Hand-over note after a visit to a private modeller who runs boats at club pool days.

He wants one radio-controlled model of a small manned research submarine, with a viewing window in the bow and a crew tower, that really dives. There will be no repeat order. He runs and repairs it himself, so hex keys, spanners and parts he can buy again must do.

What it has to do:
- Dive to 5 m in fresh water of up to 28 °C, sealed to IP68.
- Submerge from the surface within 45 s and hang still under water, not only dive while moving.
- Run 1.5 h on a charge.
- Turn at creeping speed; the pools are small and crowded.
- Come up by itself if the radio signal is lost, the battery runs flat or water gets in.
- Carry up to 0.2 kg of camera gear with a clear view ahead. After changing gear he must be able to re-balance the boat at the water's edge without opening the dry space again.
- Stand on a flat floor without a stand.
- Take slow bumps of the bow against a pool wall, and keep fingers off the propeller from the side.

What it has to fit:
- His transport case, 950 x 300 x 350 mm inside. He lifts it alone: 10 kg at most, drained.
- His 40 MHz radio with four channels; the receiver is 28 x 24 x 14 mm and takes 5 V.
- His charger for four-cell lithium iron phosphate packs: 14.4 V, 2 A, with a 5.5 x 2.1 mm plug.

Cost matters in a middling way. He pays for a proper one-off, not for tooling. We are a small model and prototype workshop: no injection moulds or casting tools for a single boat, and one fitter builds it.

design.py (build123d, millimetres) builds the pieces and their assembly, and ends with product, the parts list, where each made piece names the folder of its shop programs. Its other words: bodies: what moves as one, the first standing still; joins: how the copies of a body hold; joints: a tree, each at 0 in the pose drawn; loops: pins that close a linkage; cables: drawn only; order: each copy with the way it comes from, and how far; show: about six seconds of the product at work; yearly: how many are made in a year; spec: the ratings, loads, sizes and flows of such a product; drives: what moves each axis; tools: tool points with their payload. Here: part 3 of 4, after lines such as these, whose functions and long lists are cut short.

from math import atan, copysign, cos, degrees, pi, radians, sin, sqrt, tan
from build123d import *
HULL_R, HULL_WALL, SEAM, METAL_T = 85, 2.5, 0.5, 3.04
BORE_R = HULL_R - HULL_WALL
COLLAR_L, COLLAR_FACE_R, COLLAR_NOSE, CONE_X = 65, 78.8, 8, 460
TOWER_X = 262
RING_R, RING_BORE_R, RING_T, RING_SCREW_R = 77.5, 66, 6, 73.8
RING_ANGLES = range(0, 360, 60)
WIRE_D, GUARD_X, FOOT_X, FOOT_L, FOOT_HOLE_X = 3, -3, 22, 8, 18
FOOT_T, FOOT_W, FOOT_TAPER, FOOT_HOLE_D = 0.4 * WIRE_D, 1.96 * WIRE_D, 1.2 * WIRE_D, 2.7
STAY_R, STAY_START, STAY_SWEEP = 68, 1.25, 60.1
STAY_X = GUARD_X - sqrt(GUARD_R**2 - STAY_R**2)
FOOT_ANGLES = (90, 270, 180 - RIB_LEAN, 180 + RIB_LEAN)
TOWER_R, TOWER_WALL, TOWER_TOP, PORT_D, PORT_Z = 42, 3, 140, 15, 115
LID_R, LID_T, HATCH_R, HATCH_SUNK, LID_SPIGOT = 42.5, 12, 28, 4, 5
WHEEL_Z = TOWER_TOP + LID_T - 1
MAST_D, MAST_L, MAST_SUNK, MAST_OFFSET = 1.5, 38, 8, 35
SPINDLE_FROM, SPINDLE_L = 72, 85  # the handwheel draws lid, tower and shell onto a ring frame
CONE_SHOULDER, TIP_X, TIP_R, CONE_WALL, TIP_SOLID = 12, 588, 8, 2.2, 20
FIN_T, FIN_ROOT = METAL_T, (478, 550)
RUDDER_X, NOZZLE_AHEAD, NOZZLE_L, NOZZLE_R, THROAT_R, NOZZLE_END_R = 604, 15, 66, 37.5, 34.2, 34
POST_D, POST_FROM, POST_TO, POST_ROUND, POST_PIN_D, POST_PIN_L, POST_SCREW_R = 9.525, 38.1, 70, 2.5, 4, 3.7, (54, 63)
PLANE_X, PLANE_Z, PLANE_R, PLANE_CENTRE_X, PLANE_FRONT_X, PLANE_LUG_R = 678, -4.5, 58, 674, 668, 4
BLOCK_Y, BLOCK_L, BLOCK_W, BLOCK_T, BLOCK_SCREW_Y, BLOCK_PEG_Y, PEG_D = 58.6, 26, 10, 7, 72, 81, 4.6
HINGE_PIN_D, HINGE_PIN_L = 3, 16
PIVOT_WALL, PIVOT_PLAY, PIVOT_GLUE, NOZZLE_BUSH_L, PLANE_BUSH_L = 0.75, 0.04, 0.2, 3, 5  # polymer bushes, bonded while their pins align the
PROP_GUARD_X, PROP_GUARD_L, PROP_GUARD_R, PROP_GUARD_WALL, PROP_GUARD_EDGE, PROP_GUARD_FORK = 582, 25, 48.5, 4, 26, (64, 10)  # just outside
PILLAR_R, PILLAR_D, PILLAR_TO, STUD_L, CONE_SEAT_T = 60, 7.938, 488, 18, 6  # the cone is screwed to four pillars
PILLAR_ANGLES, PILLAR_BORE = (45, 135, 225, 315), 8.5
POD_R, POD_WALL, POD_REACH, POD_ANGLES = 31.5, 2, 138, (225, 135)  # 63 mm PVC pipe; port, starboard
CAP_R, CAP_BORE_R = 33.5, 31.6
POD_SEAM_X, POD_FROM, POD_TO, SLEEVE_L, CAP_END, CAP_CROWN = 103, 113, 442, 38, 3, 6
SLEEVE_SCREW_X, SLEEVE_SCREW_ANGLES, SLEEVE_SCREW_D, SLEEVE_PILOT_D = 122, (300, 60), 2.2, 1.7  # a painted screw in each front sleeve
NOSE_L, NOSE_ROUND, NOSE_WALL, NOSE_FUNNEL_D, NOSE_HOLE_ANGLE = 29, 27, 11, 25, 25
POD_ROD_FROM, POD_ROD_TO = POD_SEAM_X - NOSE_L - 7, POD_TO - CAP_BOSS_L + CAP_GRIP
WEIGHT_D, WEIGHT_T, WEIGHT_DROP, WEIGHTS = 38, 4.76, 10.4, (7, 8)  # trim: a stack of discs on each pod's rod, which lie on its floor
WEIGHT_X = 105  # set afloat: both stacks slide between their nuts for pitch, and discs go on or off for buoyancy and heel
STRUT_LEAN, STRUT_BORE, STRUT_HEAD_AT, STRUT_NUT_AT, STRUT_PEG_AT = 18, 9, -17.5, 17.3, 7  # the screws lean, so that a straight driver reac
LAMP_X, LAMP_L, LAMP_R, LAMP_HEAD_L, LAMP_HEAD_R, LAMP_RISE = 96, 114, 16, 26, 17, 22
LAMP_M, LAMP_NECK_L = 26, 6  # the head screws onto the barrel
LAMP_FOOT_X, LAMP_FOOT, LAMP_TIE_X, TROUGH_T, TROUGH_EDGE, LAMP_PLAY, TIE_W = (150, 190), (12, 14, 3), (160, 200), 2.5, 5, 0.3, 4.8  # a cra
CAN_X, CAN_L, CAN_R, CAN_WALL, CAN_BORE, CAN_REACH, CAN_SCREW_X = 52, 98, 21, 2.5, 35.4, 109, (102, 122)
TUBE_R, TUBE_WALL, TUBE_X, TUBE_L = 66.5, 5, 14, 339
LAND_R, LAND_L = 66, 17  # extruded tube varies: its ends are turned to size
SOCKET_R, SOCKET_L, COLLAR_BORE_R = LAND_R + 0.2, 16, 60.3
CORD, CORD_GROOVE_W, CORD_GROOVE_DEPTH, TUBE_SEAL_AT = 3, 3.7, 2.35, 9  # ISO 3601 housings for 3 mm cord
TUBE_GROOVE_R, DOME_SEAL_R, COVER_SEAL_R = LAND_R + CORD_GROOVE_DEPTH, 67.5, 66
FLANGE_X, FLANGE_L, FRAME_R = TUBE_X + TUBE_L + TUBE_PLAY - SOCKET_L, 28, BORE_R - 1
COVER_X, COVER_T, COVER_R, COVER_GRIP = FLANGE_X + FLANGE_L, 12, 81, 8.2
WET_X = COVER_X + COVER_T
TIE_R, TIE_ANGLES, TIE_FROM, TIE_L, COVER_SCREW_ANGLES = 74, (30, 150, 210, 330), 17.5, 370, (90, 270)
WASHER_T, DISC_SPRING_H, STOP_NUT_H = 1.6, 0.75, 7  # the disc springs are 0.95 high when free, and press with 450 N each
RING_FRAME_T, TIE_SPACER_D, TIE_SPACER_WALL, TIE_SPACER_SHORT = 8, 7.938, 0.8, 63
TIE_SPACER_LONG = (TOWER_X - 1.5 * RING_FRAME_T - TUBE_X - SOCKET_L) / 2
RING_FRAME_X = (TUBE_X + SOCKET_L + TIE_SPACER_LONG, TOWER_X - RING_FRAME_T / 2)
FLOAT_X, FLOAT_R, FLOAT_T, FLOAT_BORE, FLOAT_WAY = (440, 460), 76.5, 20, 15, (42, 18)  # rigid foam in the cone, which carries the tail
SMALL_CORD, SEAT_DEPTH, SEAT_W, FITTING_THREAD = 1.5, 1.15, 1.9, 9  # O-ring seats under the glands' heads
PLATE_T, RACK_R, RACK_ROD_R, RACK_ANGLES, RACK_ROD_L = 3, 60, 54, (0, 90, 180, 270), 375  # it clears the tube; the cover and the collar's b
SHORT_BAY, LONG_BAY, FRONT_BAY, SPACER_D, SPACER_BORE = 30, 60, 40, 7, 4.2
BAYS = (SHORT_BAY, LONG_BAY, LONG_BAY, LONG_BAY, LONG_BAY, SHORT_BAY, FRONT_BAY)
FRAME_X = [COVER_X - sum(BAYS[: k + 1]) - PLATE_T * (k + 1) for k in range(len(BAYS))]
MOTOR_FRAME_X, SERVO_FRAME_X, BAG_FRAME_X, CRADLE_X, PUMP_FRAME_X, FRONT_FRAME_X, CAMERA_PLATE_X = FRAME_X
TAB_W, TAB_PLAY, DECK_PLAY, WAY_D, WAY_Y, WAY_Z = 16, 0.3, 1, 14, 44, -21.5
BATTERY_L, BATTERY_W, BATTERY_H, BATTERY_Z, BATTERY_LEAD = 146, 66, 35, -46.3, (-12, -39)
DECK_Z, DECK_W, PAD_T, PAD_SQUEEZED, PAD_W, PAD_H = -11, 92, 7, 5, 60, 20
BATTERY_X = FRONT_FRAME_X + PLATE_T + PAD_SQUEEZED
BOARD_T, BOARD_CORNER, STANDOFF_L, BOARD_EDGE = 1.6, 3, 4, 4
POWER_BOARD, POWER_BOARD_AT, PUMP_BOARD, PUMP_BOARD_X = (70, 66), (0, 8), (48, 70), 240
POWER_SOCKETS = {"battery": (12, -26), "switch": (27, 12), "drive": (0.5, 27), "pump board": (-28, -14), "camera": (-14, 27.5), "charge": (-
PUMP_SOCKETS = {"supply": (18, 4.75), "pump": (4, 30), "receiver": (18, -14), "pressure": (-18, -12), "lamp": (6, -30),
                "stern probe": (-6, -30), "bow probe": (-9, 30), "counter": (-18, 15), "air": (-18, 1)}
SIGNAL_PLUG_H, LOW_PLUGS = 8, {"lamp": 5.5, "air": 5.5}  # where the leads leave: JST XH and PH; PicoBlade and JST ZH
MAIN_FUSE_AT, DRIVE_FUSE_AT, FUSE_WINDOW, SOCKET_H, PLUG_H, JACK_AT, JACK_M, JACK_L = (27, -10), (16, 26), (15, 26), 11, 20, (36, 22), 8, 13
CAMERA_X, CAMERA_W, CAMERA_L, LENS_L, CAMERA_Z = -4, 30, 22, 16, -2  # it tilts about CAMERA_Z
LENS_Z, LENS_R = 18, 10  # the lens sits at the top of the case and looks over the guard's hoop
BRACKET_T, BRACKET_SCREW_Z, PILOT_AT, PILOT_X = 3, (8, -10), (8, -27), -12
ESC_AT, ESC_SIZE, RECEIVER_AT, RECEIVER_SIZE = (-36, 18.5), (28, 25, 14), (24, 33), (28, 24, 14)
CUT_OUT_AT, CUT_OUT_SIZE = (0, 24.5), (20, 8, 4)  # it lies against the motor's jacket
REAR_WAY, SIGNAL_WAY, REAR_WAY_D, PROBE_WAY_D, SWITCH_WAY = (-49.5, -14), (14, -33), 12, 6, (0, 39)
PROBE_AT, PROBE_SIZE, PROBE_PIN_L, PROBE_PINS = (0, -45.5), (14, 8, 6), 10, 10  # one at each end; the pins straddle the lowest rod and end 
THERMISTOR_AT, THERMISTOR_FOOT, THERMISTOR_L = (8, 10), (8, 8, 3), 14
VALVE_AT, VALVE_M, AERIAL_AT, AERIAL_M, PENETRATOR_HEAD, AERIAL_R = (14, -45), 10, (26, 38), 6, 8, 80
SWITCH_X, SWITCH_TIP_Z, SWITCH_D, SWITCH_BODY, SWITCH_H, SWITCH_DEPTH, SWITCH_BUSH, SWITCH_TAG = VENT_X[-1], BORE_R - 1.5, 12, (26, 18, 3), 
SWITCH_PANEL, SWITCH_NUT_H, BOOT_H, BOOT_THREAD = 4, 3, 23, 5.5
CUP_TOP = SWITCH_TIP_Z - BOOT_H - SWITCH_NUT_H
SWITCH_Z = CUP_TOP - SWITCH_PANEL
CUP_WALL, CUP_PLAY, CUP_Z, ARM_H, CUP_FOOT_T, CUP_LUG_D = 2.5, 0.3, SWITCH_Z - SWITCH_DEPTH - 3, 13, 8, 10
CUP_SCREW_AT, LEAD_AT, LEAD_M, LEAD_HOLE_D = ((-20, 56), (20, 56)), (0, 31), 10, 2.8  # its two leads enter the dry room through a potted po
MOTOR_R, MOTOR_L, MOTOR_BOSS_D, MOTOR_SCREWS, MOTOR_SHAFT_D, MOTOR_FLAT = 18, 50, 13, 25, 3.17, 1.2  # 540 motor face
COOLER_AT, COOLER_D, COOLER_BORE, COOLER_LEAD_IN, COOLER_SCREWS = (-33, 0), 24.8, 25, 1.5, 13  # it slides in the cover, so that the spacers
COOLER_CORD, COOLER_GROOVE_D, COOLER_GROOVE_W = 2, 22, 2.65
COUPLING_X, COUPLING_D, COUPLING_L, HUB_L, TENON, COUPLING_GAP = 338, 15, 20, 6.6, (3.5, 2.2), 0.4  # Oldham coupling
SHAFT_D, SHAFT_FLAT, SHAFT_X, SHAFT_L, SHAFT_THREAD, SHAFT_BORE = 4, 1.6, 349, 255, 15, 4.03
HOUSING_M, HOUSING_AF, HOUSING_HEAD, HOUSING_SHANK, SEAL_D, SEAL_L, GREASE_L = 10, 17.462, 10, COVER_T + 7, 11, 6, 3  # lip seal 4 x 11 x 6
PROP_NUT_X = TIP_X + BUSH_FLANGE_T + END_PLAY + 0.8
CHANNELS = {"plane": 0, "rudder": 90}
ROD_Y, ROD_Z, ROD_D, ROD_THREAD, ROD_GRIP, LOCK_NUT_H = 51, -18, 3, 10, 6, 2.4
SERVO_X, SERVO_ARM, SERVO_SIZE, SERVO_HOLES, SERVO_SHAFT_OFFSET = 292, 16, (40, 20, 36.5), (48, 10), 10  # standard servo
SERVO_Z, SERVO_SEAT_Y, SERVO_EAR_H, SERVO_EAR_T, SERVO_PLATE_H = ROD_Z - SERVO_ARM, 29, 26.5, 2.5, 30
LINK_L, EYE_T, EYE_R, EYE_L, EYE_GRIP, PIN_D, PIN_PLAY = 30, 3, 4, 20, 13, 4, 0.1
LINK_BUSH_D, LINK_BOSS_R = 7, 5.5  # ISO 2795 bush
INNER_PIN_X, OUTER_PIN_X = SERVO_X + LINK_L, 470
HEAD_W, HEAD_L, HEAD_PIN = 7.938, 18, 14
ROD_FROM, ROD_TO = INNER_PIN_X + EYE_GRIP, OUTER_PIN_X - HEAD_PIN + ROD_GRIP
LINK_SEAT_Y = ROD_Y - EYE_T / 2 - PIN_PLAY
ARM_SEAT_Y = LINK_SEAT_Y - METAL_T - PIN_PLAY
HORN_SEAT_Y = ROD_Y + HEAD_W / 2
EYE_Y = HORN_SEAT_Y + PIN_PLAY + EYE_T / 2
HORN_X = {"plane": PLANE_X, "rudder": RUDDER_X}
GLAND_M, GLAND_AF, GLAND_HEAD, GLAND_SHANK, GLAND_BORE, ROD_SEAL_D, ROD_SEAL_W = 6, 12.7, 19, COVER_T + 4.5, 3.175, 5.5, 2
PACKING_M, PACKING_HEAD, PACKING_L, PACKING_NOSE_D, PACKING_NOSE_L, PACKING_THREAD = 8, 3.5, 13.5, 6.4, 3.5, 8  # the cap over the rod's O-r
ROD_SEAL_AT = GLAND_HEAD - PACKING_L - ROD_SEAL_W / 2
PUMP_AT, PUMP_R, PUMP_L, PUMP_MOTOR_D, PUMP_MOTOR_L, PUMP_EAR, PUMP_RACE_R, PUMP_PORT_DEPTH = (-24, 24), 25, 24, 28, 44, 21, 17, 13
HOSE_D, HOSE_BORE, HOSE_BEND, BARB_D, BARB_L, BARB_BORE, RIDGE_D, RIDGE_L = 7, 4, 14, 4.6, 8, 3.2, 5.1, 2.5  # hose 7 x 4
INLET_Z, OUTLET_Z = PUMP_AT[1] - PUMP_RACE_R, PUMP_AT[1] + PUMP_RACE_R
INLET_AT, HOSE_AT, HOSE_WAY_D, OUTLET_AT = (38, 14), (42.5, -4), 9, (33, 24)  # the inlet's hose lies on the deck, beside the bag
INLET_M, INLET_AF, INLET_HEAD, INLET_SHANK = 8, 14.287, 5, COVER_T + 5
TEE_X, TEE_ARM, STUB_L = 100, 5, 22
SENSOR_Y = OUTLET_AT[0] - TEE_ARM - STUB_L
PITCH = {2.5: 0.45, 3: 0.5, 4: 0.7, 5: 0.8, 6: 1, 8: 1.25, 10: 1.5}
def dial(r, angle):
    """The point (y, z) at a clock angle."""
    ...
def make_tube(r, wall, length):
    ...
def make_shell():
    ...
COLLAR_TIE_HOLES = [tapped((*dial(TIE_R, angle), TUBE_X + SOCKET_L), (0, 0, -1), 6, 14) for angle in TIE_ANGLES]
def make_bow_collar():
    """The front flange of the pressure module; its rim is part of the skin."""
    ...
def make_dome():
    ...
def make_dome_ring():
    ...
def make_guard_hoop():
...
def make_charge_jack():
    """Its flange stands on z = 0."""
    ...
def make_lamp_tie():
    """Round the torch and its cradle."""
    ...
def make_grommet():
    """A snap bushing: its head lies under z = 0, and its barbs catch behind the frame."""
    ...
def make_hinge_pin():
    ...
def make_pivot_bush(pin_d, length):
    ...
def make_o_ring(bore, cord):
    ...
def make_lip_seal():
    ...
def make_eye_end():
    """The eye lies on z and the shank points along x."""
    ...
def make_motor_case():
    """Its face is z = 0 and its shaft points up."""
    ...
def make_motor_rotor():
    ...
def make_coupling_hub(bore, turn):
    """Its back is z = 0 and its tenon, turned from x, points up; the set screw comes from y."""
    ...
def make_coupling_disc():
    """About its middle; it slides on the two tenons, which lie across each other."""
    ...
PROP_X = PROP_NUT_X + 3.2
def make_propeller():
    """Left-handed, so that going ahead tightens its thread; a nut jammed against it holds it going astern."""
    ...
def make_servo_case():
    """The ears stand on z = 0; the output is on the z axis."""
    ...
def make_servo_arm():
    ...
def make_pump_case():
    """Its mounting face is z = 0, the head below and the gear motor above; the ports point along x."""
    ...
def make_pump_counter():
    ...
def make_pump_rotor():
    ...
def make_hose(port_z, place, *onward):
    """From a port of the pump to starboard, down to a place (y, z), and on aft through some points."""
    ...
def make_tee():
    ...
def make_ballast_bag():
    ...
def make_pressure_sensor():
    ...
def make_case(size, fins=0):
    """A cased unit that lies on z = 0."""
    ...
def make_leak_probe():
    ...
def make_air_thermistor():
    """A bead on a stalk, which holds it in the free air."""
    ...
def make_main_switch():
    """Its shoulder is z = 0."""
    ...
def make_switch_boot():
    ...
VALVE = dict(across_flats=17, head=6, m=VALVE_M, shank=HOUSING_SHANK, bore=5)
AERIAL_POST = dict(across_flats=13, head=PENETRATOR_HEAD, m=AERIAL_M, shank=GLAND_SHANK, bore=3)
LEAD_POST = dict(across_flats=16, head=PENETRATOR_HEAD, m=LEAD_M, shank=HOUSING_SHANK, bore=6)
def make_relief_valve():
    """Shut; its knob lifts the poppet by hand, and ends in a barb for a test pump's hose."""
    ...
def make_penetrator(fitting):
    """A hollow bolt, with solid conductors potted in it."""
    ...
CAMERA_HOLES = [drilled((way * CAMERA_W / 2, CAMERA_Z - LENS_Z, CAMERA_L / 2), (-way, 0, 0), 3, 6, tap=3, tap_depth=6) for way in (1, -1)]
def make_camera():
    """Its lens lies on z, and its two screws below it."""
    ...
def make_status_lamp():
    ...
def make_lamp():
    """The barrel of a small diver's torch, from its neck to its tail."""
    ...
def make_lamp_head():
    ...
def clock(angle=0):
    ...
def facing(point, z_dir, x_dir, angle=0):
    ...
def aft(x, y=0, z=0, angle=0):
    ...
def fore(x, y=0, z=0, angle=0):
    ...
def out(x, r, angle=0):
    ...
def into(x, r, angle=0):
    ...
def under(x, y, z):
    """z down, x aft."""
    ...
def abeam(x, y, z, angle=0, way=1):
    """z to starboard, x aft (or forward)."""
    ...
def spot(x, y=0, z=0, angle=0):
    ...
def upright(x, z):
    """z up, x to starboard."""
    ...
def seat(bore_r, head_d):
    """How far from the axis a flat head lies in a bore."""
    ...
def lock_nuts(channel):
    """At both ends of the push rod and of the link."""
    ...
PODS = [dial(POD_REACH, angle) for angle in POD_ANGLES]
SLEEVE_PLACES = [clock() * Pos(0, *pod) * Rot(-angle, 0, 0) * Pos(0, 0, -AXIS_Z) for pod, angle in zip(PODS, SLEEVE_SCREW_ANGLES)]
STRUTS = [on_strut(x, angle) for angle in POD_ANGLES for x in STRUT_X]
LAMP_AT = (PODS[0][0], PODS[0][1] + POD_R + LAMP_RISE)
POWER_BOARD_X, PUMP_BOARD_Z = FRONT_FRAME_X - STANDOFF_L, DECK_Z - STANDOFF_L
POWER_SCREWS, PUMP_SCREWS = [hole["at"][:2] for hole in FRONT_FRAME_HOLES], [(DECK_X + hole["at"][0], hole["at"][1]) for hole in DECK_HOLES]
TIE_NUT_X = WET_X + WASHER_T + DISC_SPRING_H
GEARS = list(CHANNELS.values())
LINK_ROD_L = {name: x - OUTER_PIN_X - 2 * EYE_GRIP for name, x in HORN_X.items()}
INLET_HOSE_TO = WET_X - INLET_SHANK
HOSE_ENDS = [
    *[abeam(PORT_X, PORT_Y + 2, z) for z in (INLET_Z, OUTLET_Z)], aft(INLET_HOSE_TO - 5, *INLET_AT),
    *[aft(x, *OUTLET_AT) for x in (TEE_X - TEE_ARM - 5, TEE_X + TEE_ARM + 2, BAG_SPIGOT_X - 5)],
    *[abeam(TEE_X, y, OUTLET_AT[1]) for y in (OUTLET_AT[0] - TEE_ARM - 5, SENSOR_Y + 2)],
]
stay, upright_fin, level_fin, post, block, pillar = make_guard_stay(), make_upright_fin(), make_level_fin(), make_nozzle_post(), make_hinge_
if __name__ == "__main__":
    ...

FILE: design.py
    sleeve, nose, cap, strut, strut_washer, nut_seat, weight = make_pod_sleeve(), make_pod_nose(), make_pod_cap(), make_strut(), make_strut_washer(), make_nut_seat(), make_trim_weight()
    ring_frame, long_tie, short_tie, short_spacer, long_spacer, front_spacer = make_ring_frame(), make_long_tie_spacer(), make_short_tie_spacer(), make_short_spacer(), make_long_spacer(), make_front_spacer()
    servo_plate, servo, arm, link, eye, pin = make_servo_plate(), make_servo_case(), make_servo_arm(), make_servo_link(), make_eye_end(), make_shoulder_screw()
    gland, push_rod, rod_head, pad, sunk_screw, disc_spring = make_rod_gland(), make_push_rod(), make_rod_head(), make_battery_pad(), make_sunk_screw(12), make_disc_spring()
    m3x8, m3x10, m3x12, m25x8, m5x40, m5x16 = [make_button_screw(*size) for size in ((3, 8), (3, 10), (3, 12), (2.5, 8), (5, 40), (5, 16))]
    m3x6, m4x16, m6x30, set_screw, hinge_pin = make_button_screw(3, 6), make_cap_screw(4, 16), make_cap_screw(6, 30), make_set_screw(), make_hinge_pin()
    nut3, nut4, nut6, thin6 = make_nut(3, 5.5, LOCK_NUT_H), make_nut(4, 7, 3.2), make_nut(6, 10, 5.2), make_nut(6, 10, 3)
    washer6, thrust_washer, standoff, hose_tie = make_tube(6, 2.8, WASHER_T), make_tube(4.5, 2.35, 0.8), make_tube(3, 1.4, STANDOFF_L), make_tube(HOSE_D / 2 + 0.8, 0.9, 3)
    tie_rod, rack_rod, stub = make_rod(6, TIE_L), make_rod(4, RACK_ROD_L), make_tube(HOSE_D / 2, (HOSE_D - HOSE_BORE) / 2, STUB_L)
    tube_seal, gland_seal, rod_seal = make_o_ring(2 * LAND_R, CORD), make_o_ring(GLAND_M, SMALL_CORD), make_o_ring(ROD_D, SMALL_CORD)
    assembly = Compound(children=[
        aft(0) * make_bow_collar(),  # Bow collar-1
        clock() * make_shell(),  # Shell-1
        fore(0) * make_dome(),  # Dome-1
        fore(0) * make_dome_ring(),  # Dome ring-1
        clock() * make_guard_hoop(),  # Guard hoop-1
        clock() * make_starboard_rib(),  # Starboard guard rib-1
        clock() * make_port_rib(),  # Port guard rib-1
        *[aft(STAY_X, angle=angle) * stay for angle in (STAY_START + STAY_SWEEP, 180 - STAY_START)],  # Guard stay
        out(TOWER_X, 0) * make_tower(),  # Tower-1
        out(TOWER_X, TOWER_TOP) * make_tower_lid(),  # Tower lid-1
        out(TOWER_X, WHEEL_Z) * make_handwheel(),  # Handwheel-1
        out(TOWER_X, SPINDLE_FROM + SPINDLE_L) * make_rod(4, SPINDLE_L),  # Hatch spindle-1
        out(TOWER_X + MAST_OFFSET, TOWER_TOP + LID_T - MAST_SUNK + 1) * make_mast(),  # Mast-1
        aft(CONE_X) * make_tail_cone(),  # Tail cone-1
        *[clock(angle - 90) * Pos(0, 0, -FIN_T / 2) * upright_fin for angle in (0, 180)],  # Upright fin
        *[clock(angle - 90) * Pos(0, 0, -FIN_T / 2) * level_fin for angle in (90, 270)],  # Level fin
        *[aft(PROP_GUARD_X, angle=angle) * make_propeller_guard() for angle in (0, 180)],  # Propeller guard
        aft(RUDDER_X) * make_nozzle(),  # Nozzle-1
        *[out(RUDDER_X, POST_FROM, angle) * Rot(0, 0, angle) * post for angle in (0, 180)],  # Nozzle post
        *[into(RUDDER_X, NOZZLE_R - 0.15, angle) * make_pivot_bush(POST_PIN_D, NOZZLE_BUSH_L) for angle in (0, 180)],  # Nozzle bush
        clock() * Pos(PLANE_X, 0, PLANE_Z) * make_stern_plane(),  # Stern plane-1
        *[clock() * Pos(PLANE_X, 0, -FIN_T / 2) * Rot(0, 0, turn) * Pos(0, BLOCK_Y) * block for turn in (0, 180)],  # Hinge block
        *[facing((PLANE_X, way * (BLOCK_Y - HINGE_PIN_L / 2), PLANE_Z), (0, way, 0), (1, 0, 0)) * hinge_pin for way in (1, -1)],  # Hinge pin
        *[facing((PLANE_X, way * PLANE_R, PLANE_Z), (0, -way, 0), (1, 0, 0)) * make_pivot_bush(HINGE_PIN_D, PLANE_BUSH_L) for way in (1, -1)],  # Plane bush
        *[clock() * Pos(PLANE_X, way * BLOCK_SCREW_Y, -FIN_T / 2) * make_insert(3, 6) for way in (1, -1)],  # Insert M3x6
        *[fore(0, *dial(RING_SCREW_R, angle)) * make_insert(3, 6) for angle in RING_ANGLES],  # Insert M3x6
        *[out(FOOT_HOLE_X, HULL_R, angle) * make_insert(2.5, 6) for angle in FOOT_ANGLES],  # Guard insert
        *[abeam(HORN_X[name], HORN_SEAT_Y, ROD_Z, angle) * make_insert(3, 4) for name, angle in CHANNELS.items()],  # Horn insert
        *[aft(WET_X, *dial(PILLAR_R, angle)) * pillar for angle in PILLAR_ANGLES],  # Cone pillar
        *[aft(WET_X - COVER_GRIP + STUD_L, *dial(PILLAR_R, angle)) * make_rod(4, STUD_L) for angle in PILLAR_ANGLES],  # Pillar stud
        aft(TIP_X) * make_tail_bush(),  # Tail bush-1
        clock() * Pos(0, *PODS[0]) * make_port_pod_tube(),  # Port pod tube-1
        clock() * Pos(0, *PODS[1]) * make_starboard_pod_tube(),  # Starboard pod tube-1
        *[place * aft(POD_SEAM_X + SEAM) * make_front_sleeve() for place in SLEEVE_PLACES],  # Front sleeve
        *[place * out(SLEEVE_SCREW_X, CAP_R) * make_sleeve_screw() for place in SLEEVE_PLACES],  # Sleeve screw
        *[aft(POD_TO - SEAM - SLEEVE_L, *pod) * sleeve for pod in PODS],  # Pod sleeve
        *[fore(POD_SEAM_X, *pod) * nose for pod in PODS],  # Pod nose
        *[aft(POD_TO, *pod) * cap for pod in PODS],  # Pod cap
        *[aft(POD_ROD_TO, *pod) * make_rod(6, POD_ROD_TO - POD_ROD_FROM) for pod in PODS],  # Pod rod
        *[fore(POD_SEAM_X - NOSE_L, *pod) * make_dome_nut() for pod in PODS],  # Dome nut
        *[place * strut for place in STRUTS],  # Strut
        *[place * strut_washer for place in STRUTS],  # Strut washer
        *[place * nut_seat for place in STRUTS],  # Nut seat
        *[aft(WEIGHT_X + k * WEIGHT_T, y, z - WEIGHT_DROP) * weight for (y, z), count in zip(PODS, WEIGHTS) for k in range(count)],  # Trim weight
        *[place * nut6 for pod, count in zip(PODS, WEIGHTS) for place in (fore(WEIGHT_X, *pod), aft(WEIGHT_X + count * WEIGHT_T, *pod))],  # Trim nut
        out(0, CAN_REACH, 180) * make_trim_can(),  # Trim can-1
        aft(CAN_X + CAN_L - CAN_WALL, 0, -CAN_REACH) * make_can_lid(),  # Can lid-1
        out(0, CAN_REACH, 180) * make_keel_weight(),  # Keel weight-1
        aft(LAMP_X + LAMP_HEAD_L, *LAMP_AT) * make_lamp(),  # Lamp-1
        fore(LAMP_X + LAMP_HEAD_L, *LAMP_AT) * make_lamp_head(),  # Lamp head-1
        clock() * Pos(0, *LAMP_AT) * make_lamp_cradle(),  # Lamp cradle-1
        *[aft(x, LAMP_AT[0], LAMP_AT[1] - TROUGH_T / 2) * make_lamp_tie() for x in LAMP_TIE_X],  # Lamp tie
        aft(TUBE_X) * make_pressure_tube(),  # Pressure tube-1
        aft(FLANGE_X) * make_rear_flange(),  # Rear flange-1
        aft(COVER_X) * make_rear_cover(),  # Rear cover-1
        *[aft(x) * ring_frame for x in RING_FRAME_X],  # Ring frame
        *[aft(TIE_FROM + TIE_L, *dial(TIE_R, angle)) * tie_rod for angle in TIE_ANGLES],  # Tie rod
        *[aft(x - TIE_SPACER_LONG, *dial(TIE_R, angle)) * long_tie for x in RING_FRAME_X for angle in TIE_ANGLES],  # Long tie spacer
        *[aft(RING_FRAME_X[1] + RING_FRAME_T, *dial(TIE_R, angle)) * short_tie for angle in TIE_ANGLES],  # Short tie spacer
        *[aft(x) * make_stern_float() for x in FLOAT_X],  # Stern float
        *[aft(x) * tube_seal for x in (TUBE_X + TUBE_SEAL_AT, FLANGE_X + SOCKET_L - TUBE_SEAL_AT)],  # Tube seal
        aft(CORD_GROOVE_DEPTH / 2) * make_o_ring(2 * DOME_SEAL_R - CORD, CORD),  # Dome seal-1

        aft(COVER_X - CORD_GROOVE_DEPTH / 2) * make_o_ring(2 * COVER_SEAL_R - CORD, CORD),  # Cover seal-1
        *[aft(COVER_X + COVER_GRIP, *dial(RACK_ROD_R, angle)) * rack_rod for angle in RACK_ANGLES],  # Rack rod
        *[aft(x + PLATE_T, *dial(RACK_ROD_R, angle)) * short_spacer for x, bay in zip(FRAME_X, BAYS) if bay == SHORT_BAY for angle in RACK_ANGLES],  # Short spacer
        *[aft(x + PLATE_T, *dial(RACK_ROD_R, angle)) * long_spacer for x, bay in zip(FRAME_X, BAYS) if bay == LONG_BAY for angle in RACK_ANGLES],  # Long spacer
        *[aft(CAMERA_PLATE_X + PLATE_T, *dial(RACK_ROD_R, angle)) * front_spacer for angle in RACK_ANGLES],  # Front spacer
        aft(MOTOR_FRAME_X) * make_motor_frame(),  # Motor frame-1
        *[aft(MOTOR_FRAME_X, *place) * make_grommet() for place in (SWITCH_WAY, AERIAL_AT)],  # Grommet
        fore(MOTOR_FRAME_X) * make_motor_jacket(),  # Motor jacket-1
        aft(COOLER_X, *COOLER_AT) * make_cooling_bar(),  # Cooling bar-1
        aft(COOLER_X + COOLER_SEAL_AT, *COOLER_AT) * make_o_ring(COOLER_GROOVE_D, COOLER_CORD),  # Cooler seal-1
        aft(SERVO_FRAME_X) * make_servo_frame(),  # Servo frame-1
        aft(PUMP_FRAME_X) * make_pump_frame(),  # Pump frame-1
        aft(BAG_FRAME_X) * make_bag_frame(),  # Bag frame-1
        aft(CRADLE_X) * make_cradle(),  # Cradle-1
        aft(FRONT_FRAME_X) * make_front_frame(),  # Front frame-1
        aft(CAMERA_PLATE_X) * make_camera_plate(),  # Camera plate-1
        out(DECK_X, DECK_Z) * make_bag_deck(),  # Bag deck-1
        out(BATTERY_X + BATTERY_L / 2, BATTERY_Z) * make_case((BATTERY_L, BATTERY_W, BATTERY_H)),  # Battery-1
        *[aft(x, 0, DECK_Z - 3 - PAD_H / 2) * pad for x in (BATTERY_X - PAD_T, BAG_FRAME_X - PAD_T)],  # Battery pad
        fore(POWER_BOARD_X, *POWER_BOARD_AT) * make_power_board(),  # Power board-1
        under(PUMP_BOARD_X, 0, PUMP_BOARD_Z) * make_pump_board(),  # Pump board-1
        *[aft(POWER_BOARD_X, *place) * standoff for place in POWER_SCREWS],  # Board spacer
        *[under(*place, DECK_Z) * standoff for place in PUMP_SCREWS],  # Board spacer
        fore(MOTOR_FRAME_X, *ESC_AT) * make_case(ESC_SIZE, fins=8),  # Speed controller-1
        fore(MOTOR_FRAME_X, *CUT_OUT_AT) * make_case(CUT_OUT_SIZE),  # Thermal cut-out-1
        aft(SERVO_FRAME_X + PLATE_T, *RECEIVER_AT) * make_case(RECEIVER_SIZE),  # Receiver-1
        *[place * make_leak_probe() for place in (aft(CAMERA_PLATE_X + PLATE_T, *PROBE_AT), fore(MOTOR_FRAME_X, *PROBE_AT))],  # Leak probe
        fore(CRADLE_X, *THERMISTOR_AT) * make_air_thermistor(),  # Air thermistor-1
        clock() * make_switch_bracket(),  # Switch bracket-1
        clock() * make_switch_potting(),  # Switch potting-1
        upright(SWITCH_X, SWITCH_Z) * make_main_switch(),  # Main switch-1
        upright(SWITCH_X, CUP_TOP) * make_nut(SWITCH_D, 16, SWITCH_NUT_H),  # Switch nut-1
        upright(SWITCH_X, CUP_TOP + SWITCH_NUT_H) * make_switch_boot(),  # Switch boot-1
        aft(WET_X, *LEAD_AT) * make_penetrator(LEAD_POST),  # Lead post-1
        aft(WET_X - SEAT_DEPTH / 2, *LEAD_AT) * make_o_ring(LEAD_M, SMALL_CORD),  # Lead post seal-1
        fore(COVER_X, *LEAD_AT) * make_nut(LEAD_M, 16, 5),  # Lead post nut-1
        aft(WET_X, *VALVE_AT) * make_relief_valve(),  # Relief valve-1
        aft(WET_X - SEAT_DEPTH / 2, *VALVE_AT) * make_o_ring(VALVE_M, SMALL_CORD),  # Valve seal-1
        fore(COVER_X, *VALVE_AT) * make_nut(VALVE_M, 16, 5),  # Valve nut-1
        aft(WET_X, *AERIAL_AT) * make_penetrator(AERIAL_POST),  # Aerial post-1
        aft(WET_X - SEAT_DEPTH / 2, *AERIAL_AT) * gland_seal,  # Post seal-1
        fore(COVER_X, *AERIAL_AT) * thin6,  # Post nut-1
        fore(CAMERA_PLATE_X, *JACK_AT) * make_charge_jack(),  # Charge jack-1
        aft(CAMERA_PLATE_X + PLATE_T, *JACK_AT) * make_nut(JACK_M, 13, 4),  # Jack nut-1
        fore(CAMERA_PLATE_X) * make_camera_bracket(),  # Camera bracket-1
        fore(CAMERA_X, 0, LENS_Z) * make_camera(),  # Camera-1
        fore(PILOT_X, *PILOT_AT) * make_status_lamp(),  # Status lamp-1
        aft(MOTOR_FRAME_X) * make_motor_case(),  # Drive motor-1
        aft(MOTOR_FRAME_X) * make_motor_rotor(),  # Drive motor rotor-1
        aft(COUPLING_X) * make_coupling_hub(MOTOR_SHAFT_D + 0.02, 0),  # Motor hub-1
        aft(COUPLING_X + COUPLING_L / 2) * make_coupling_disc(),  # Coupling disc-1
        fore(COUPLING_X + COUPLING_L) * make_coupling_hub(SHAFT_D + 0.02, 90),  # Shaft hub-1
        *[out(COUPLING_X + x, flat + 4) * set_screw for x, flat in ((HUB_L / 2, MOTOR_FLAT), (COUPLING_L - HUB_L / 2, SHAFT_FLAT))],  # Set screw, thread lock
        aft(SHAFT_X) * make_propeller_shaft(),  # Propeller shaft-1
        aft(WET_X) * make_shaft_housing(),  # Shaft housing-1
        aft(WET_X + HOUSING_HEAD - SEAL_L) * make_lip_seal(),  # Shaft seal-1
        aft(WET_X - SEAT_DEPTH / 2) * make_o_ring(HOUSING_M, SMALL_CORD),  # Housing seal-1
        fore(COVER_X) * make_nut(HOUSING_M, 16, 5),  # Housing nut-1
        *[aft(x) * thrust_washer for x in (COUPLING_X + COUPLING_L, PROP_NUT_X - 0.8)],  # Thrust washer
        aft(PROP_X) * make_propeller(),  # Propeller-1
        *[abeam(SERVO_PLATE_X, SERVO_SEAT_Y - PLATE_T, SERVO_Z, angle) * servo_plate for angle in GEARS],  # Servo plate
        *[abeam(SERVO_X, SERVO_SEAT_Y, SERVO_Z, angle) * servo for angle in GEARS],  # Servo
        *[abeam(SERVO_X, SERVO_SEAT_Y, SERVO_Z, angle) * arm for angle in GEARS],  # Servo arm
        *[abeam(SERVO_X, LINK_SEAT_Y - METAL_T, ROD_Z, angle) * link for angle in GEARS],  # Servo link
        *[abeam(SERVO_X, LINK_SEAT_Y - METAL_T, ROD_Z, angle) * make_tube(LINK_BUSH_D / 2, (LINK_BUSH_D - PIN_D) / 2 - 0.02, EYE_T) for angle in GEARS],  # Link bush
        *[abeam(x, y, ROD_Z, angle, way) * eye for name, angle in CHANNELS.items() for x, y, way in ((INNER_PIN_X, ROD_Y, 1), (OUTER_PIN_X, EYE_Y, 1), (HORN_X[name], EYE_Y, -1))],  # Eye end
        *[abeam(x, y, ROD_Z, angle) * pin for name, angle in CHANNELS.items() for x, y in ((SERVO_X, ARM_SEAT_Y), (INNER_PIN_X, LINK_SEAT_Y), (OUTER_PIN_X, HORN_SEAT_Y), (HORN_X[name], HORN_SEAT_Y))],  # Link pin, thread lock
        *[aft(ROD_FROM, ROD_Y, ROD_Z, angle) * push_rod for angle in GEARS],  # Push rod
        *[aft(OUTER_PIN_X - HEAD_PIN, ROD_Y, ROD_Z, angle) * rod_head for angle in GEARS],  # Rod head
        aft(PLANE_X - EYE_GRIP, EYE_Y, ROD_Z) * make_rod(ROD_D, LINK_ROD_L["plane"]),  # Plane link-1
        aft(RUDDER_X - EYE_GRIP, EYE_Y, ROD_Z, CHANNELS["rudder"]) * make_rod(ROD_D, LINK_ROD_L["rudder"]),  # Rudder link-1
        *[aft(x, y, ROD_Z, angle) * nut3 for name, angle in CHANNELS.items() for x, y in lock_nuts(name)],  # Lock nut
        *[aft(WET_X, ROD_Y, ROD_Z, angle) * gland for angle in GEARS],  # Rod gland
        *[aft(WET_X + GLAND_HEAD, ROD_Y, ROD_Z, angle) * make_gland_cap() for angle in GEARS],  # Gland cap
        *[aft(WET_X - SEAT_DEPTH / 2, ROD_Y, ROD_Z, angle) * gland_seal for angle in GEARS],  # Gland seal
        *[aft(WET_X + ROD_SEAL_AT, ROD_Y, ROD_Z, angle) * rod_seal for angle in GEARS],  # Rod seal
        *[fore(COVER_X, ROD_Y, ROD_Z, angle) * thin6 for angle in GEARS],  # Gland nut
        aft(PUMP_FRAME_X, *PUMP_AT) * make_pump_case(),  # Ballast pump-1
        aft(PUMP_FRAME_X, *PUMP_AT) * make_pump_rotor(),  # Pump rotor-1
        aft(PUMP_FRAME_X + PUMP_MOTOR_L, *PUMP_AT) * make_pump_counter(),  # Pump counter-1
        aft(WET_X, *INLET_AT) * make_water_inlet(),  # Water inlet-1
        aft(WET_X - SEAT_DEPTH / 2, *INLET_AT) * make_o_ring(INLET_M, SMALL_CORD),  # Inlet seal-1
        fore(COVER_X, *INLET_AT) * make_nut(INLET_M, 13, 4),  # Inlet nut-1
        clock() * make_hose(INLET_Z, HOSE_AT, (SERVO_FRAME_X + 10, *HOSE_AT), (SERVO_FRAME_X + 40, *INLET_AT), (INLET_HOSE_TO, *INLET_AT)),  # Inlet hose-1
        clock() * make_hose(OUTLET_Z, OUTLET_AT, (TEE_X - TEE_ARM, *OUTLET_AT)),  # Outlet hose-1
        aft(TEE_X + TEE_ARM, *OUTLET_AT) * stub,  # Short hose-1
        abeam(TEE_X, SENSOR_Y, OUTLET_AT[1]) * stub,  # Short hose-2
        *[place * hose_tie for place in HOSE_ENDS],  # Hose tie
        abeam(TEE_X, *OUTLET_AT) * make_tee(),  # Hose tee-1
        abeam(TEE_X, SENSOR_Y, OUTLET_AT[1]) * make_pressure_sensor(),  # Pressure sensor-1
        clock() * make_ballast_bag(),  # Ballast bag-1
        *[fore(-RING_T, *dial(RING_SCREW_R, angle)) * m3x12 for angle in RING_ANGLES],  # Screw M3x12
        *[aft(FRONT_FRAME_X + PLATE_T, *place) * sunk_screw for place in POWER_SCREWS],  # Board screw
        *[clock() * Pos(*place, DECK_Z + PLATE_T) * sunk_screw for place in PUMP_SCREWS],  # Board screw
        *[facing((RUDDER_X, -FIN_T / 2, way * r), (0, -1, 0), (1, 0, 0)) * m3x6 for way in (1, -1) for r in POST_SCREW_R],  # Post screw, thread lock
        *[fore(CAMERA_PLATE_X - BRACKET_T, 0, z) * m3x10 for z in BRACKET_SCREW_Z],  # Screw M3x10
        *[aft(MOTOR_FRAME_X + PLATE_T, *place) * m3x6 for place in MOTOR_SCREW_AT],  # Motor screw, thread lock
        *[fore(MOTOR_FRAME_X, *place) * m3x10 for place in COOLER_SCREW_AT],  # Cooler screw, thread lock
        *[aft(WET_X + CUP_FOOT_T, *place) * m4x16 for place in CUP_SCREW_AT],  # Bracket screw
        *[aft(PUMP_FRAME_X + PLATE_T, *place) * m3x8 for place in PUMP_SCREW_AT],  # Screw M3x8
        *[facing((CAMERA_SCREW_X, way * (CAMERA_W / 2 + BRACKET_T), CAMERA_Z), (0, way, 0), (1, 0, 0)) * m3x8 for way in (1, -1)],  # Screw M3x8
        *[clock() * Pos(PLANE_X, way * BLOCK_SCREW_Y, FIN_T / 2) * m3x10 for way in (1, -1)],  # Hinge screw, thread lock
        *[out(FOOT_HOLE_X, HULL_R + FOOT_T, angle) * m25x8 for angle in FOOT_ANGLES],  # Guard screw
        *[place * Location(SCREW_AXIS.offset(STRUT_HEAD_AT)) * Rot(180, 0, 0) * m5x40 for place in STRUTS],  # Strut screw, nylon patch
        *[into(x, seat(BORE_R, 9.5), 180) * m5x16 for x in CAN_SCREW_X],  # Can screw, nylon patch
        *[aft(PILLAR_TO + CONE_SEAT_T, *dial(PILLAR_R, angle)) * m4x16 for angle in PILLAR_ANGLES],  # Cone screw
        *[aft(TIE_NUT_X, *dial(TIE_R, angle)) * m6x30 for angle in COVER_SCREW_ANGLES],  # Cover screw
        *[abeam(SERVO_MID_X + u, SERVO_SEAT_Y + SERVO_EAR_T, SERVO_Z + v, angle) * m3x12 for angle in GEARS for u, v in SERVO_SCREW_AT],  # Screw M3x12
        *[abeam(SERVO_MID_X + u, SERVO_SEAT_Y - PLATE_T, SERVO_Z + v, angle) * Rot(180, 0, 0) * make_nylon_nut(3, 5.5, LOCK_NUT_H, 4) for angle in GEARS for u, v in SERVO_SCREW_AT],  # Servo nut
        *[clock() * Pos(x, LAMP_AT[0], LAMP_AT[1] - LAMP_RISE + LAMP_FOOT[2]) * m3x8 for x in LAMP_FOOT_X],  # Screw M3x8
        *[aft(WET_X, *dial(TIE_R, angle)) * washer6 for angle in TIE_ANGLES + COVER_SCREW_ANGLES],  # Washer M6
        *[fore(FLANGE_X, *dial(TIE_R, angle)) * washer6 for angle in TIE_ANGLES],  # Washer M6
        *[fore(FLANGE_X - WASHER_T, *dial(TIE_R, angle)) * make_nylon_nut(6, 10, 5.2, STOP_NUT_H) for angle in TIE_ANGLES],  # Stop nut
        *[aft(WET_X + WASHER_T, *dial(TIE_R, angle)) * disc_spring for angle in TIE_ANGLES + COVER_SCREW_ANGLES],  # Disc spring
        *[place * Location(SCREW_AXIS.offset(STRUT_NUT_AT)) * make_nut(5, 8, 4.7) for place in STRUTS],  # Nut M5
        *[aft(TIE_NUT_X, *dial(TIE_R, angle)) * nut6 for angle in TIE_ANGLES],  # Nut M6
        *[fore(CAMERA_PLATE_X, *dial(RACK_ROD_R, angle)) * nut4 for angle in RACK_ANGLES],  # Nut M4
        aft(PROP_NUT_X) * nut4,  # Nut M4-5
        *[fore(POWER_BOARD_X - BOARD_T, *place) * nut3 for place in POWER_SCREWS],  # Nut M3
        *[under(*place, PUMP_BOARD_Z - BOARD_T) * nut3 for place in PUMP_SCREWS],  # Nut M3
        *[aft(CAMERA_PLATE_X + PLATE_T, 0, z) * nut3 for z in BRACKET_SCREW_Z],  # Nut M3
        *[clock() * Pos(x, PODS[0][0], PODS[0][1] + seat(POD_R - POD_WALL, 5.5) - LOCK_NUT_H) * nut3 for x in LAMP_FOOT_X],  # Nut M3
    ])

YELLOW, STEEL, PC_BLACK = "#d8d012 paint", "stainless steel", "black plastic"


def made(name, material, finish, **more):
    return {name: {"folder": name.lower().replace(" ", "_"), "material": material, "finish": finish, **more}}


def standard(name, size, finish=STEEL, material="stainless steel 304"):
    return {name: {"bought": size, "finish": finish, "material": material}}


def bought(name, what, finish, material, grams, **more):
    return {name: {"bought": what, "finish": finish, "material": material, "grams": grams, **more}}


def thread(male, m, start, end):
    return {"male": male, "d": m, "pitch": PITCH.get(m, 0.75), "from": list(start), "to": list(end)}


def threads_of(holes):
    return [thread(False, hole["tap"], hole["at"], Vector(hole["at"]) + Vector(hole["along"]) * hole["tap_depth"]) for hole in holes if "tap" in hole]


def shank_thread(fitting, length):
    return [thread(True, fitting["m"], (0, 0, -fitting["shank"]), (0, 0, length - fitting["shank"]))]


def many(name, first, last=None):
    return [f"{name}-{k}" for k in (range(first, last + 1) if last else range(1, first + 1))]


def put(copies, way=None, travel=None, **more):
    return {"put": [copies] if isinstance(copies, str) else copies, **({"from": list(way), "travel": travel} if way else {}), **more}


def group(name, *steps):
    return {"group": name, "steps": list(steps)}


def heading(y, z, angle):
    """A direction across the boat, as it lies for the gear at that clock angle."""
    return [0, *[round(v, 6) for v in turned_on((y, z), angle)]]


MOTOR = "brushed motor size 540, slow-wound, 12 V 40 W, 5000 rpm unloaded, 7 A stalled, with suppression capacitors"
SERVO = "standard servo 40 x 20, 5 V 1 A, 0.6 N m, with potentiometer"
PUMP = "peristaltic pump, three rollers, 850 mL/min, with gear motor 12 V 12 W 15:1, suppression capacitors and Hall encoder 5 V"
TORCH = "diver's LED torch 1 W with its own cells"
SWITCH = "sealed toggle switch 15 A for potting, with panel nut and boot"
COUPLING = "Oldham coupling 15 x 20, bores 3.17 and 4, 0.8 N m, for 0.8 mm of offset"
HUB_THREAD = [thread(False, 3, (0, COUPLING_D / 2, HUB_L / 2), (0, 1, HUB_L / 2))]
PIECES = {
    **made("Bow collar", "PVC", YELLOW, threads=threads_of(COLLAR_TIE_HOLES)),
    **made("Shell", "PVC", YELLOW, inside="#2b2d30 plastic"),
    **made("Dome", "acrylic", "clear"),
    **made("Dome ring", "stainless steel 304", "polished stainless steel"),
    **made("Guard hoop", "stainless steel 304", "black paint"),
    **made("Starboard guard rib", "stainless steel 304", "black paint"),
    **made("Port guard rib", "stainless steel 304", "black paint"),
    **made("Guard stay", "stainless steel 304", "black paint"),
    **made("Tower", "PA12", YELLOW, inside="black paint"),
    **made("Tower lid", "PA12", YELLOW),
    **made("Handwheel", "stainless steel 304", "blackened steel", threads=threads_of(WHEEL_HOLES)),
    **made("Mast", "stainless steel 304", "blackened steel"),
    **made("Tail cone", "PA12", YELLOW),
    **made("Upright fin", "aluminium 6061-T6", YELLOW),
    **made("Level fin", "aluminium 6061-T6", YELLOW),
    **made("Nozzle", "PA12", YELLOW),
    **made("Propeller guard", "PA12", YELLOW),
    **made("Nozzle post", "stainless steel 303", STEEL, threads=[thread(False, 3, (0, FIN_T / 2, r - POST_FROM), (0, POST_D / 2, r - POST_FROM)) for r in POST_SCREW_R]),
    **made("Stern plane", "PA12", YELLOW),
    **made("Hinge block", "PA12", "white plastic"),
    **made("Cone pillar", "aluminium 6061-T6", "aluminium", threads=threads_of(PILLAR_HOLES)),
    **made("Tail bush", "phosphor bronze", "bronze"),
    **made("Port pod tube", "PVC", YELLOW),
    **made("Starboard pod tube", "PVC", YELLOW),
    **made("Front sleeve", "PVC", YELLOW),
    **made("Pod sleeve", "PVC", YELLOW),
    **made("Pod nose", "PVC", YELLOW),
    **made("Pod cap", "PA12", YELLOW),
    **made("Strut", "PA12", YELLOW),
    **made("Strut washer", "PA12", PC_BLACK),
    **made("Nut seat", "PA12", PC_BLACK),
    **made("Lamp cradle", "PA12", PC_BLACK),
    **made("Trim can", "PA12", YELLOW),
    **made("Can lid", "PA12", YELLOW),
    **made("Keel weight", "stainless steel 304", STEEL, threads=threads_of(KEEL_HOLES)),
    **made("Trim weight", "stainless steel 304", STEEL),
    **made("Pressure tube", "acrylic", "clear"),
    **made("Rear flange", "PVC", "#2b2d30 plastic", threads=threads_of(FLANGE_HOLES)),
    **made("Rear cover", "PC", "clear", threads=threads_of(COVER_WET_HOLES + COVER_DRY_HOLES)),
    **made("Ring frame", "ABS", "white plastic", threads=threads_of(RING_FRAME_HOLES)),
    **made("Stern float", "foam", "black foam"),
    **made("Long tie spacer", "aluminium 6061-T6", "aluminium"),
    **made("Short tie spacer", "aluminium 6061-T6", "aluminium"),
    **made("Short spacer", "acetal (POM)", "white plastic"),
    **made("Long spacer", "acetal (POM)", "white plastic"),
    **made("Front spacer", "acetal (POM)", "white plastic"),
    **made("Motor frame", "aluminium 6061-T6", "aluminium"),
    **made("Motor jacket", "aluminium 6061-T6", "aluminium"),
    **made("Cooling bar", "aluminium 6061-T6", "aluminium", threads=threads_of(COOLER_HOLES)),
    **made("Switch bracket", "PA12", PC_BLACK),
    **{key: value for name in ("Servo frame", "Bag frame", "Pump frame", "Cradle", "Front frame", "Bag deck", "Servo plate") for key, value in made(name, "ABS", "white plastic").items()},
    **made("Camera plate", "ABS", PC_BLACK),
    **made("Battery pad", "foam", "black foam"),
    **made("Power board", "FR4", "green"),
    **made("Pump board", "FR4", "green"),
    **made("Camera bracket", "PA12", PC_BLACK),
    **made("Propeller shaft", "stainless steel 304", STEEL, threads=[thread(True, 4, (0, 0, SHAFT_L), (0, 0, SHAFT_L - SHAFT_THREAD))]),
    **made("Shaft housing", "brass C360", "brass", threads=shank_thread(HOUSING, FITTING_THREAD)),
    **made("Servo link", "stainless steel 304", STEEL, threads=threads_of(LINK_HOLES)),
    **made("Push rod", "stainless steel 304", STEEL, threads=[thread(True, 3, (0, 0, z), (0, 0, z + ROD_THREAD)) for z in (0, ROD_TO - ROD_FROM - ROD_THREAD)]),
    **made("Rod head", "brass C360", "brass", threads=threads_of(HEAD_HOLES)),
    **made("Rod gland", "brass C360", "brass", threads=shank_thread(GLAND, FITTING_THREAD) + threads_of(GLAND_HOLES)),
    **made("Gland cap", "brass C360", "brass", threads=[thread(True, PACKING_M, *[(0, 0, PACKING_NOSE_L - PACKING_L + z) for z in (0, PACKING_THREAD)])]),
    **made("Water inlet", "brass C360", "brass", threads=shank_thread(INLET, FITTING_THREAD)),
    **bought("Lamp", TORCH, PC_BLACK, "PC", 85, threads=[thread(True, LAMP_M, (0, 0, 0), (0, 0, -LAMP_NECK_L))]),
    **bought("Lamp head", TORCH, "chrome", "PC", 20, threads=[thread(False, LAMP_M, (0, 0, 0), (0, 0, LAMP_NECK_L + 1))]),
    **bought("Lamp tie", "releasable cable tie 4.8 x 150", PC_BLACK, "PA6", 1, flexible=True),
    **bought("Battery", "LiFePO4 battery pack 12.8 V 5 Ah with protection board and thermistor", "blue plastic", "PVC", 620),
    **bought("Speed controller", "reversing speed controller 12 V 20 A", "red plastic", "ABS", 30),
    **bought("Thermal cut-out", "bimetal cut-out 70 C, 10 A, self-resetting", "zinc steel", "mild steel S235", 3),
    **bought("Receiver", "radio receiver 40 MHz, 4 channels, 5 V", PC_BLACK, "ABS", 14),
    **bought("Leak probe", "leak sensor, two pins", PC_BLACK, "ABS", 2),
    **bought("Air thermistor", "NTC thermistor 10 k, air probe on a stick-on foot", PC_BLACK, "ABS", 1),
    **bought("Switch potting", "marine potting epoxy", PC_BLACK, "epoxy resin", 5),
    **bought("Main switch", SWITCH, PC_BLACK, "PA6", 22, threads=[thread(True, SWITCH_D, (0, 0, 0), (0, 0, SWITCH_BUSH))]),
    **bought("Switch nut", SWITCH, "chrome", "brass C360", 2, threads=[thread(False, SWITCH_D, (0, 0, 0), (0, 0, SWITCH_NUT_H))]),
    **bought("Switch boot", SWITCH, "black rubber", "silicone", 4, threads=[thread(False, SWITCH_D, (0, 0, 0), (0, 0, BOOT_THREAD))]),
    **bought("Relief valve", "pressure relief valve M10, opens at 0.4 bar, with test port", "black paint", "aluminium 6061-T6", 10, threads=shank_thread(VALVE, FITTING_THREAD)),
    **bought("Aerial post", "potted wire penetrator M6", "brass", "brass C360", 12, threads=shank_thread(AERIAL_POST, FITTING_THREAD)),
    **bought("Lead post", "potted wire penetrator M10, two conductors, 15 A", "black paint", "aluminium 6061-T6", 8, threads=shank_thread(LEAD_POST, FITTING_THREAD)),
    **bought("Motor hub", COUPLING, "aluminium", "aluminium 6061-T6", 3, threads=HUB_THREAD),
    **bought("Coupling disc", COUPLING, PC_BLACK, "acetal (POM)", 1),

    **bought("Shaft hub", COUPLING, "aluminium", "aluminium 6061-T6", 3, threads=HUB_THREAD),
    **bought("Dome nut", "self-locking dome nut DIN 986 M6", STEEL, "stainless steel 304", 4.5, threads=[thread(False, 6, (0, 0, 0), (0, 0, DOME_NUT_THREAD))]),
    **bought("Disc spring", "disc spring 12 x 6.2 x 0.6, 0.95 high", STEEL, "stainless spring steel 301", 0.4),
    **bought("Camera", "cased recording camera 5 V 1 W", PC_BLACK, "ABS", 40, threads=threads_of(CAMERA_HOLES)),
    **bought("Status lamp", "LED panel lamp, red, 5 V 0.1 W", "red plastic", "PC", 3),
    **bought("Drive motor", MOTOR, "zinc steel", "mild steel S235", 110, threads=[thread(False, 3, (*place, 0), (*place, -5)) for place in MOTOR_SCREW_AT]),
    **bought("Drive motor rotor", MOTOR, "steel", "steel C45", 55),
    **bought("Propeller", "propeller 62 x 40, five blades, left-handed, M4", "brass", "brass CC754S", 32, threads=[thread(False, 4, (0, 0, 0), (0, 0, 12))]),
    **bought("Shaft seal", "lip seal 4 x 11 x 6", "black rubber", "rubber NBR", 1),
    **bought("Servo", SERVO, PC_BLACK, "ABS", 42),
    **bought("Servo arm", SERVO, "aluminium", "aluminium 6061-T6", 4, threads=[thread(False, 3, (0, -SERVO_ARM, ARM_SEAT_Y - SERVO_SEAT_Y), (0, -SERVO_ARM, ARM_SEAT_Y - SERVO_SEAT_Y - 3))]),
    **bought("Eye end", "nylon eye end M3, eye 4", PC_BLACK, "PA6-GF30", 0.5, threads=[thread(False, 3, (EYE_L, 0, 0), (EYE_L - 9, 0, 0))]),
    **bought("Link bush", "sintered bronze bush 4 x 7 x 3", "bronze", "phosphor bronze", 0.6),
    **bought("Nozzle bush", "polymer plain bush 4 x 5.5 x 3", "grey plastic", "PA6", 0.05),
    **bought("Plane bush", "polymer plain bush 3 x 4.5 x 5", "grey plastic", "PA6", 0.06),
    **bought("Link pin, thread lock", "shoulder screw 4 x 3.2, M3", STEEL, "stainless steel 304", 1, threads=[thread(True, 3, (0, 0, 0), (0, 0, -4))]),
    **bought("Ballast pump", PUMP, "grey plastic", "PC", 165, threads=[thread(False, 3, (y - PUMP_AT[0], z - PUMP_AT[1], 0), (y - PUMP_AT[0], z - PUMP_AT[1], -5)) for y, z in PUMP_SCREW_AT]),
    **bought("Pump rotor", PUMP, "white plastic", "acetal (POM)", 12),
    **bought("Pump counter", PUMP, PC_BLACK, "ABS", 4),
    **bought("Inlet hose", "silicone hose 7 x 4, 335 long", "white rubber", "silicone", 10, flexible=True),
    **bought("Outlet hose", "silicone hose 7 x 4, 57 long", "white rubber", "silicone", 1.7, flexible=True),
    **bought("Short hose", "silicone hose 7 x 4, 22 long", "white rubber", "silicone", 0.7, flexible=True),
    **bought("Hose tie", "cable tie as hose clamp", PC_BLACK, "PA6", 0.1, flexible=True),
    **bought("Hose tee", "barbed tee for 4 mm hose", "white plastic", "PP", 1),
    **bought("Pressure sensor", "absolute pressure sensor 0.6 to 1.65 bar, 5 V, barbed", PC_BLACK, "PBT-GF30", 8),
    **bought("Ballast bag", "polyurethane ballast bag 500 mL", "#c9d6dc plastic", "TPU", 25),
    **bought("Grommet", "nylon snap bushing, bore 14, for a hole of 18 in 3 mm", PC_BLACK, "PA6", 1),
    **bought("Board spacer", "nylon spacer 6 x 3.2 x 4", "white plastic", "PA6", 0.1),
    **{key: value for name, bore, cord in (("Tube seal", 2 * LAND_R, CORD), ("Dome seal", 2 * DOME_SEAL_R - CORD, CORD), ("Cover seal", 2 * COVER_SEAL_R - CORD, CORD), ("Housing seal", HOUSING_M, SMALL_CORD),
                                           ("Inlet seal", INLET_M, SMALL_CORD), ("Gland seal", GLAND_M, SMALL_CORD), ("Rod seal", ROD_D, SMALL_CORD),
                                           ("Lead post seal", LEAD_M, SMALL_CORD), ("Valve seal", VALVE_M, SMALL_CORD), ("Post seal", AERIAL_M, SMALL_CORD), ("Cooler seal", COOLER_GROOVE_D, COOLER_CORD))
       for key, value in standard(name, f"ORING {bore:g}x{cord:g}", "black rubber", "rubber NBR").items()},
    **standard("Hatch spindle", f"ROD M4x{SPINDLE_L}"),
    **standard("Tie rod", f"ROD M6x{TIE_L}"),  # set in the collar with epoxy
    **standard("Pod rod", f"ROD M6x{POD_ROD_TO - POD_ROD_FROM}"),
    **standard("Pillar stud", f"ROD M4x{STUD_L}"),
    **standard("Rack rod", f"ROD M4x{RACK_ROD_L}", "aluminium", "aluminium 6061-T6"),
    **standard("Plane link", f"ROD M3x{LINK_ROD_L['plane']}", "blackened steel"),
    **standard("Rudder link", f"ROD M3x{LINK_ROD_L['rudder']}", "blackened steel"),
    **standard("Hinge pin", f"ISO2338 {HINGE_PIN_D}x{HINGE_PIN_L}"),
    **standard("Insert M3x6", "INSERT M3x6", "brass", "brass C360"),
    **standard("Guard insert", "INSERT M2.5x6", "brass", "brass C360"),
    **standard("Horn insert", "INSERT M3x4", "brass", "brass C360"),
    **standard("Set screw, thread lock", "ISO4026 M3x4"),
    **standard("Thrust washer", "NYLON M4", "white plastic", "PA6"),
    **standard("Housing nut", "ISO4035 M10"),
    **standard("Inlet nut", "ISO4035 M8"),
    **standard("Gland nut", "ISO4035 M6"),
    **standard("Valve nut", "ISO4035 M10"),
    **standard("Lead post nut", "ISO4035 M10"),
    **standard("Post nut", "ISO4035 M6"),
    **standard("Charge jack", "JACK 5.5x2.1", "chrome", "brass C360"),
    **standard("Jack nut", "ISO4035 M8x1"),
    **standard("Board screw", "ISO10642 M3x12"),
    **standard("Screw M3x12", "ISO7380 M3x12"),
    **standard("Screw M3x10", "ISO7380 M3x10"),
    **standard("Screw M3x8", "ISO7380 M3x8"),
    **standard("Motor screw, thread lock", "ISO7380 M3x6"),
    **standard("Cooler screw, thread lock", "ISO7380 M3x10"),
    **standard("Bracket screw", "ISO4762 M4x16"),
    **standard("Sleeve screw", f"TAPPING {SLEEVE_SCREW_D}x6.5", YELLOW),
    **standard("Post screw, thread lock", "ISO7380 M3x6"),
    **standard("Hinge screw, thread lock", "ISO7380 M3x10", "blackened steel"),
    **standard("Guard screw", "ISO7380 M2.5x8", "blackened steel"),
    **standard("Strut screw, nylon patch", "ISO7380 M5x40"),
    **standard("Can screw, nylon patch", "ISO7380 M5x16"),
    **standard("Cone screw", "ISO4762 M4x16"),
    **standard("Cover screw", "ISO4762 M6x30"),
    **standard("Servo nut", "ISO10511 M3"),
    **standard("Washer M6", "ISO7089 M6"),
    **standard("Nut M6", "ISO4032 M6"),
    **standard("Stop nut", "ISO7040 M6"),
    **standard("Trim nut", "ISO4032 M6"),
    **standard("Nut M5", "ISO4032 M5"),
    **standard("Nut M4", "ISO4032 M4"),
    **standard("Nut M3", "ISO4032 M3"),
    **standard("Lock nut", "ISO4032 M3"),
}

AFT, FORE, STARBOARD, PORT, RISE, SINK = (1, 0, 0), (-1, 0, 0), (0, 1, 0), (0, -1, 0), (0, 0, 1), (0, 0, -1)


def gear(name, k):
    """Bodies, joints and loops of one control: servo arm, link, sliding rod, link, horn."""
    angle, eye, pin = CHANNELS[name], 3 * k - 3, 4 * k - 4
    axis, at = heading(1, 0, angle), lambda x, y, z=ROD_Z: spot(x, y, z, angle)
    bodies = {
        f"{name} servo arm": [f"Servo arm-{k}", f"Link pin, thread lock-{pin + 1}"],
        f"{name} servo link": [f"Servo link-{k}", f"Link bush-{k}", f"Link pin, thread lock-{pin + 2}"],
        f"{name} rod": [f"Push rod-{k}", f"Rod head-{k}", f"Eye end-{eye + 1}", *many("Lock nut", pin + 1, pin + 2), f"Link pin, thread lock-{pin + 3}"],
        f"{name} link": [f"{name.title()} link-1", *many("Eye end", eye + 2, eye + 3), *many("Lock nut", pin + 3, pin + 4)],
    }
    joints = [
        {"name": f"{name} servo", "type": "hinge", "on": "hull", "moves": f"{name} servo arm", "at": at(SERVO_X, ARM_SEAT_Y, SERVO_Z), "axis": axis},
        {"name": f"{name} servo link", "type": "hinge", "on": f"{name} servo arm", "moves": f"{name} servo link", "at": at(SERVO_X, LINK_SEAT_Y), "axis": axis},
        {"name": f"{name} rod", "type": "slide", "on": "hull", "moves": f"{name} rod", "at": at(WET_X, ROD_Y), "axis": AFT},
        {"name": f"{name} link", "type": "hinge", "on": f"{name} rod", "moves": f"{name} link", "at": at(OUTER_PIN_X, EYE_Y), "axis": axis},
    ]
    loops = [
        {"between": [f"{name} servo link", f"{name} rod"], "at": at(INNER_PIN_X, ROD_Y), "axis": axis},
        {"between": [f"{name} link", name], "at": at(HORN_X[name], EYE_Y), "axis": axis},
    ]
    return bodies, joints, loops


def lead(d, colour, *points):
    return {"d": d, "finish": f"{colour} rubber", "through": [["hull", spot(*point), list(way)] for point, way in points]}


def cores(d, colours, step, *points):
    """Leads side by side, each a step from the next."""
    shifts = [k - (len(colours) - 1) / 2 for k in range(len(colours))]
    return [lead(d, colour, *[(Vector(point) + Vector(step) * k, way) for point, way in points]) for k, colour in zip(shifts, colours)]


def power_plug(name, dy=0, dz=0, height=SOCKET_H):
    y, z = on_power_board(POWER_SOCKETS[name])
    return POWER_BOARD_X - BOARD_T - height, y + dy, z + dz


def heavy_plug(name, dy=0, dz=0):
    """A lead runs straight through its plug and the sleeve behind it."""
    return [(power_plug(name, dy, dz, height), FORE) for height in (SOCKET_H, PLUG_H)]


def pump_plug(name, dx=0):
    u, v = PUMP_SOCKETS[name]
    return PUMP_BOARD_X + u + dx, -v, PUMP_BOARD_Z - BOARD_T - LOW_PLUGS.get(name, SIGNAL_PLUG_H)


def receiver_plug(x, dy):
    """In its lower side."""
    return x, RECEIVER_AT[0] + dy, RECEIVER_AT[1] - RECEIVER_SIZE[1] / 2


def esc_lead(dy, dz):
    return MOTOR_FRAME_X - ESC_SIZE[2], ESC_AT[0] + dy, ESC_AT[1] + dz


def side_way(side, x, dy=0, dz=0):
    return x, side * WAY_Y + dy, WAY_Z + dz
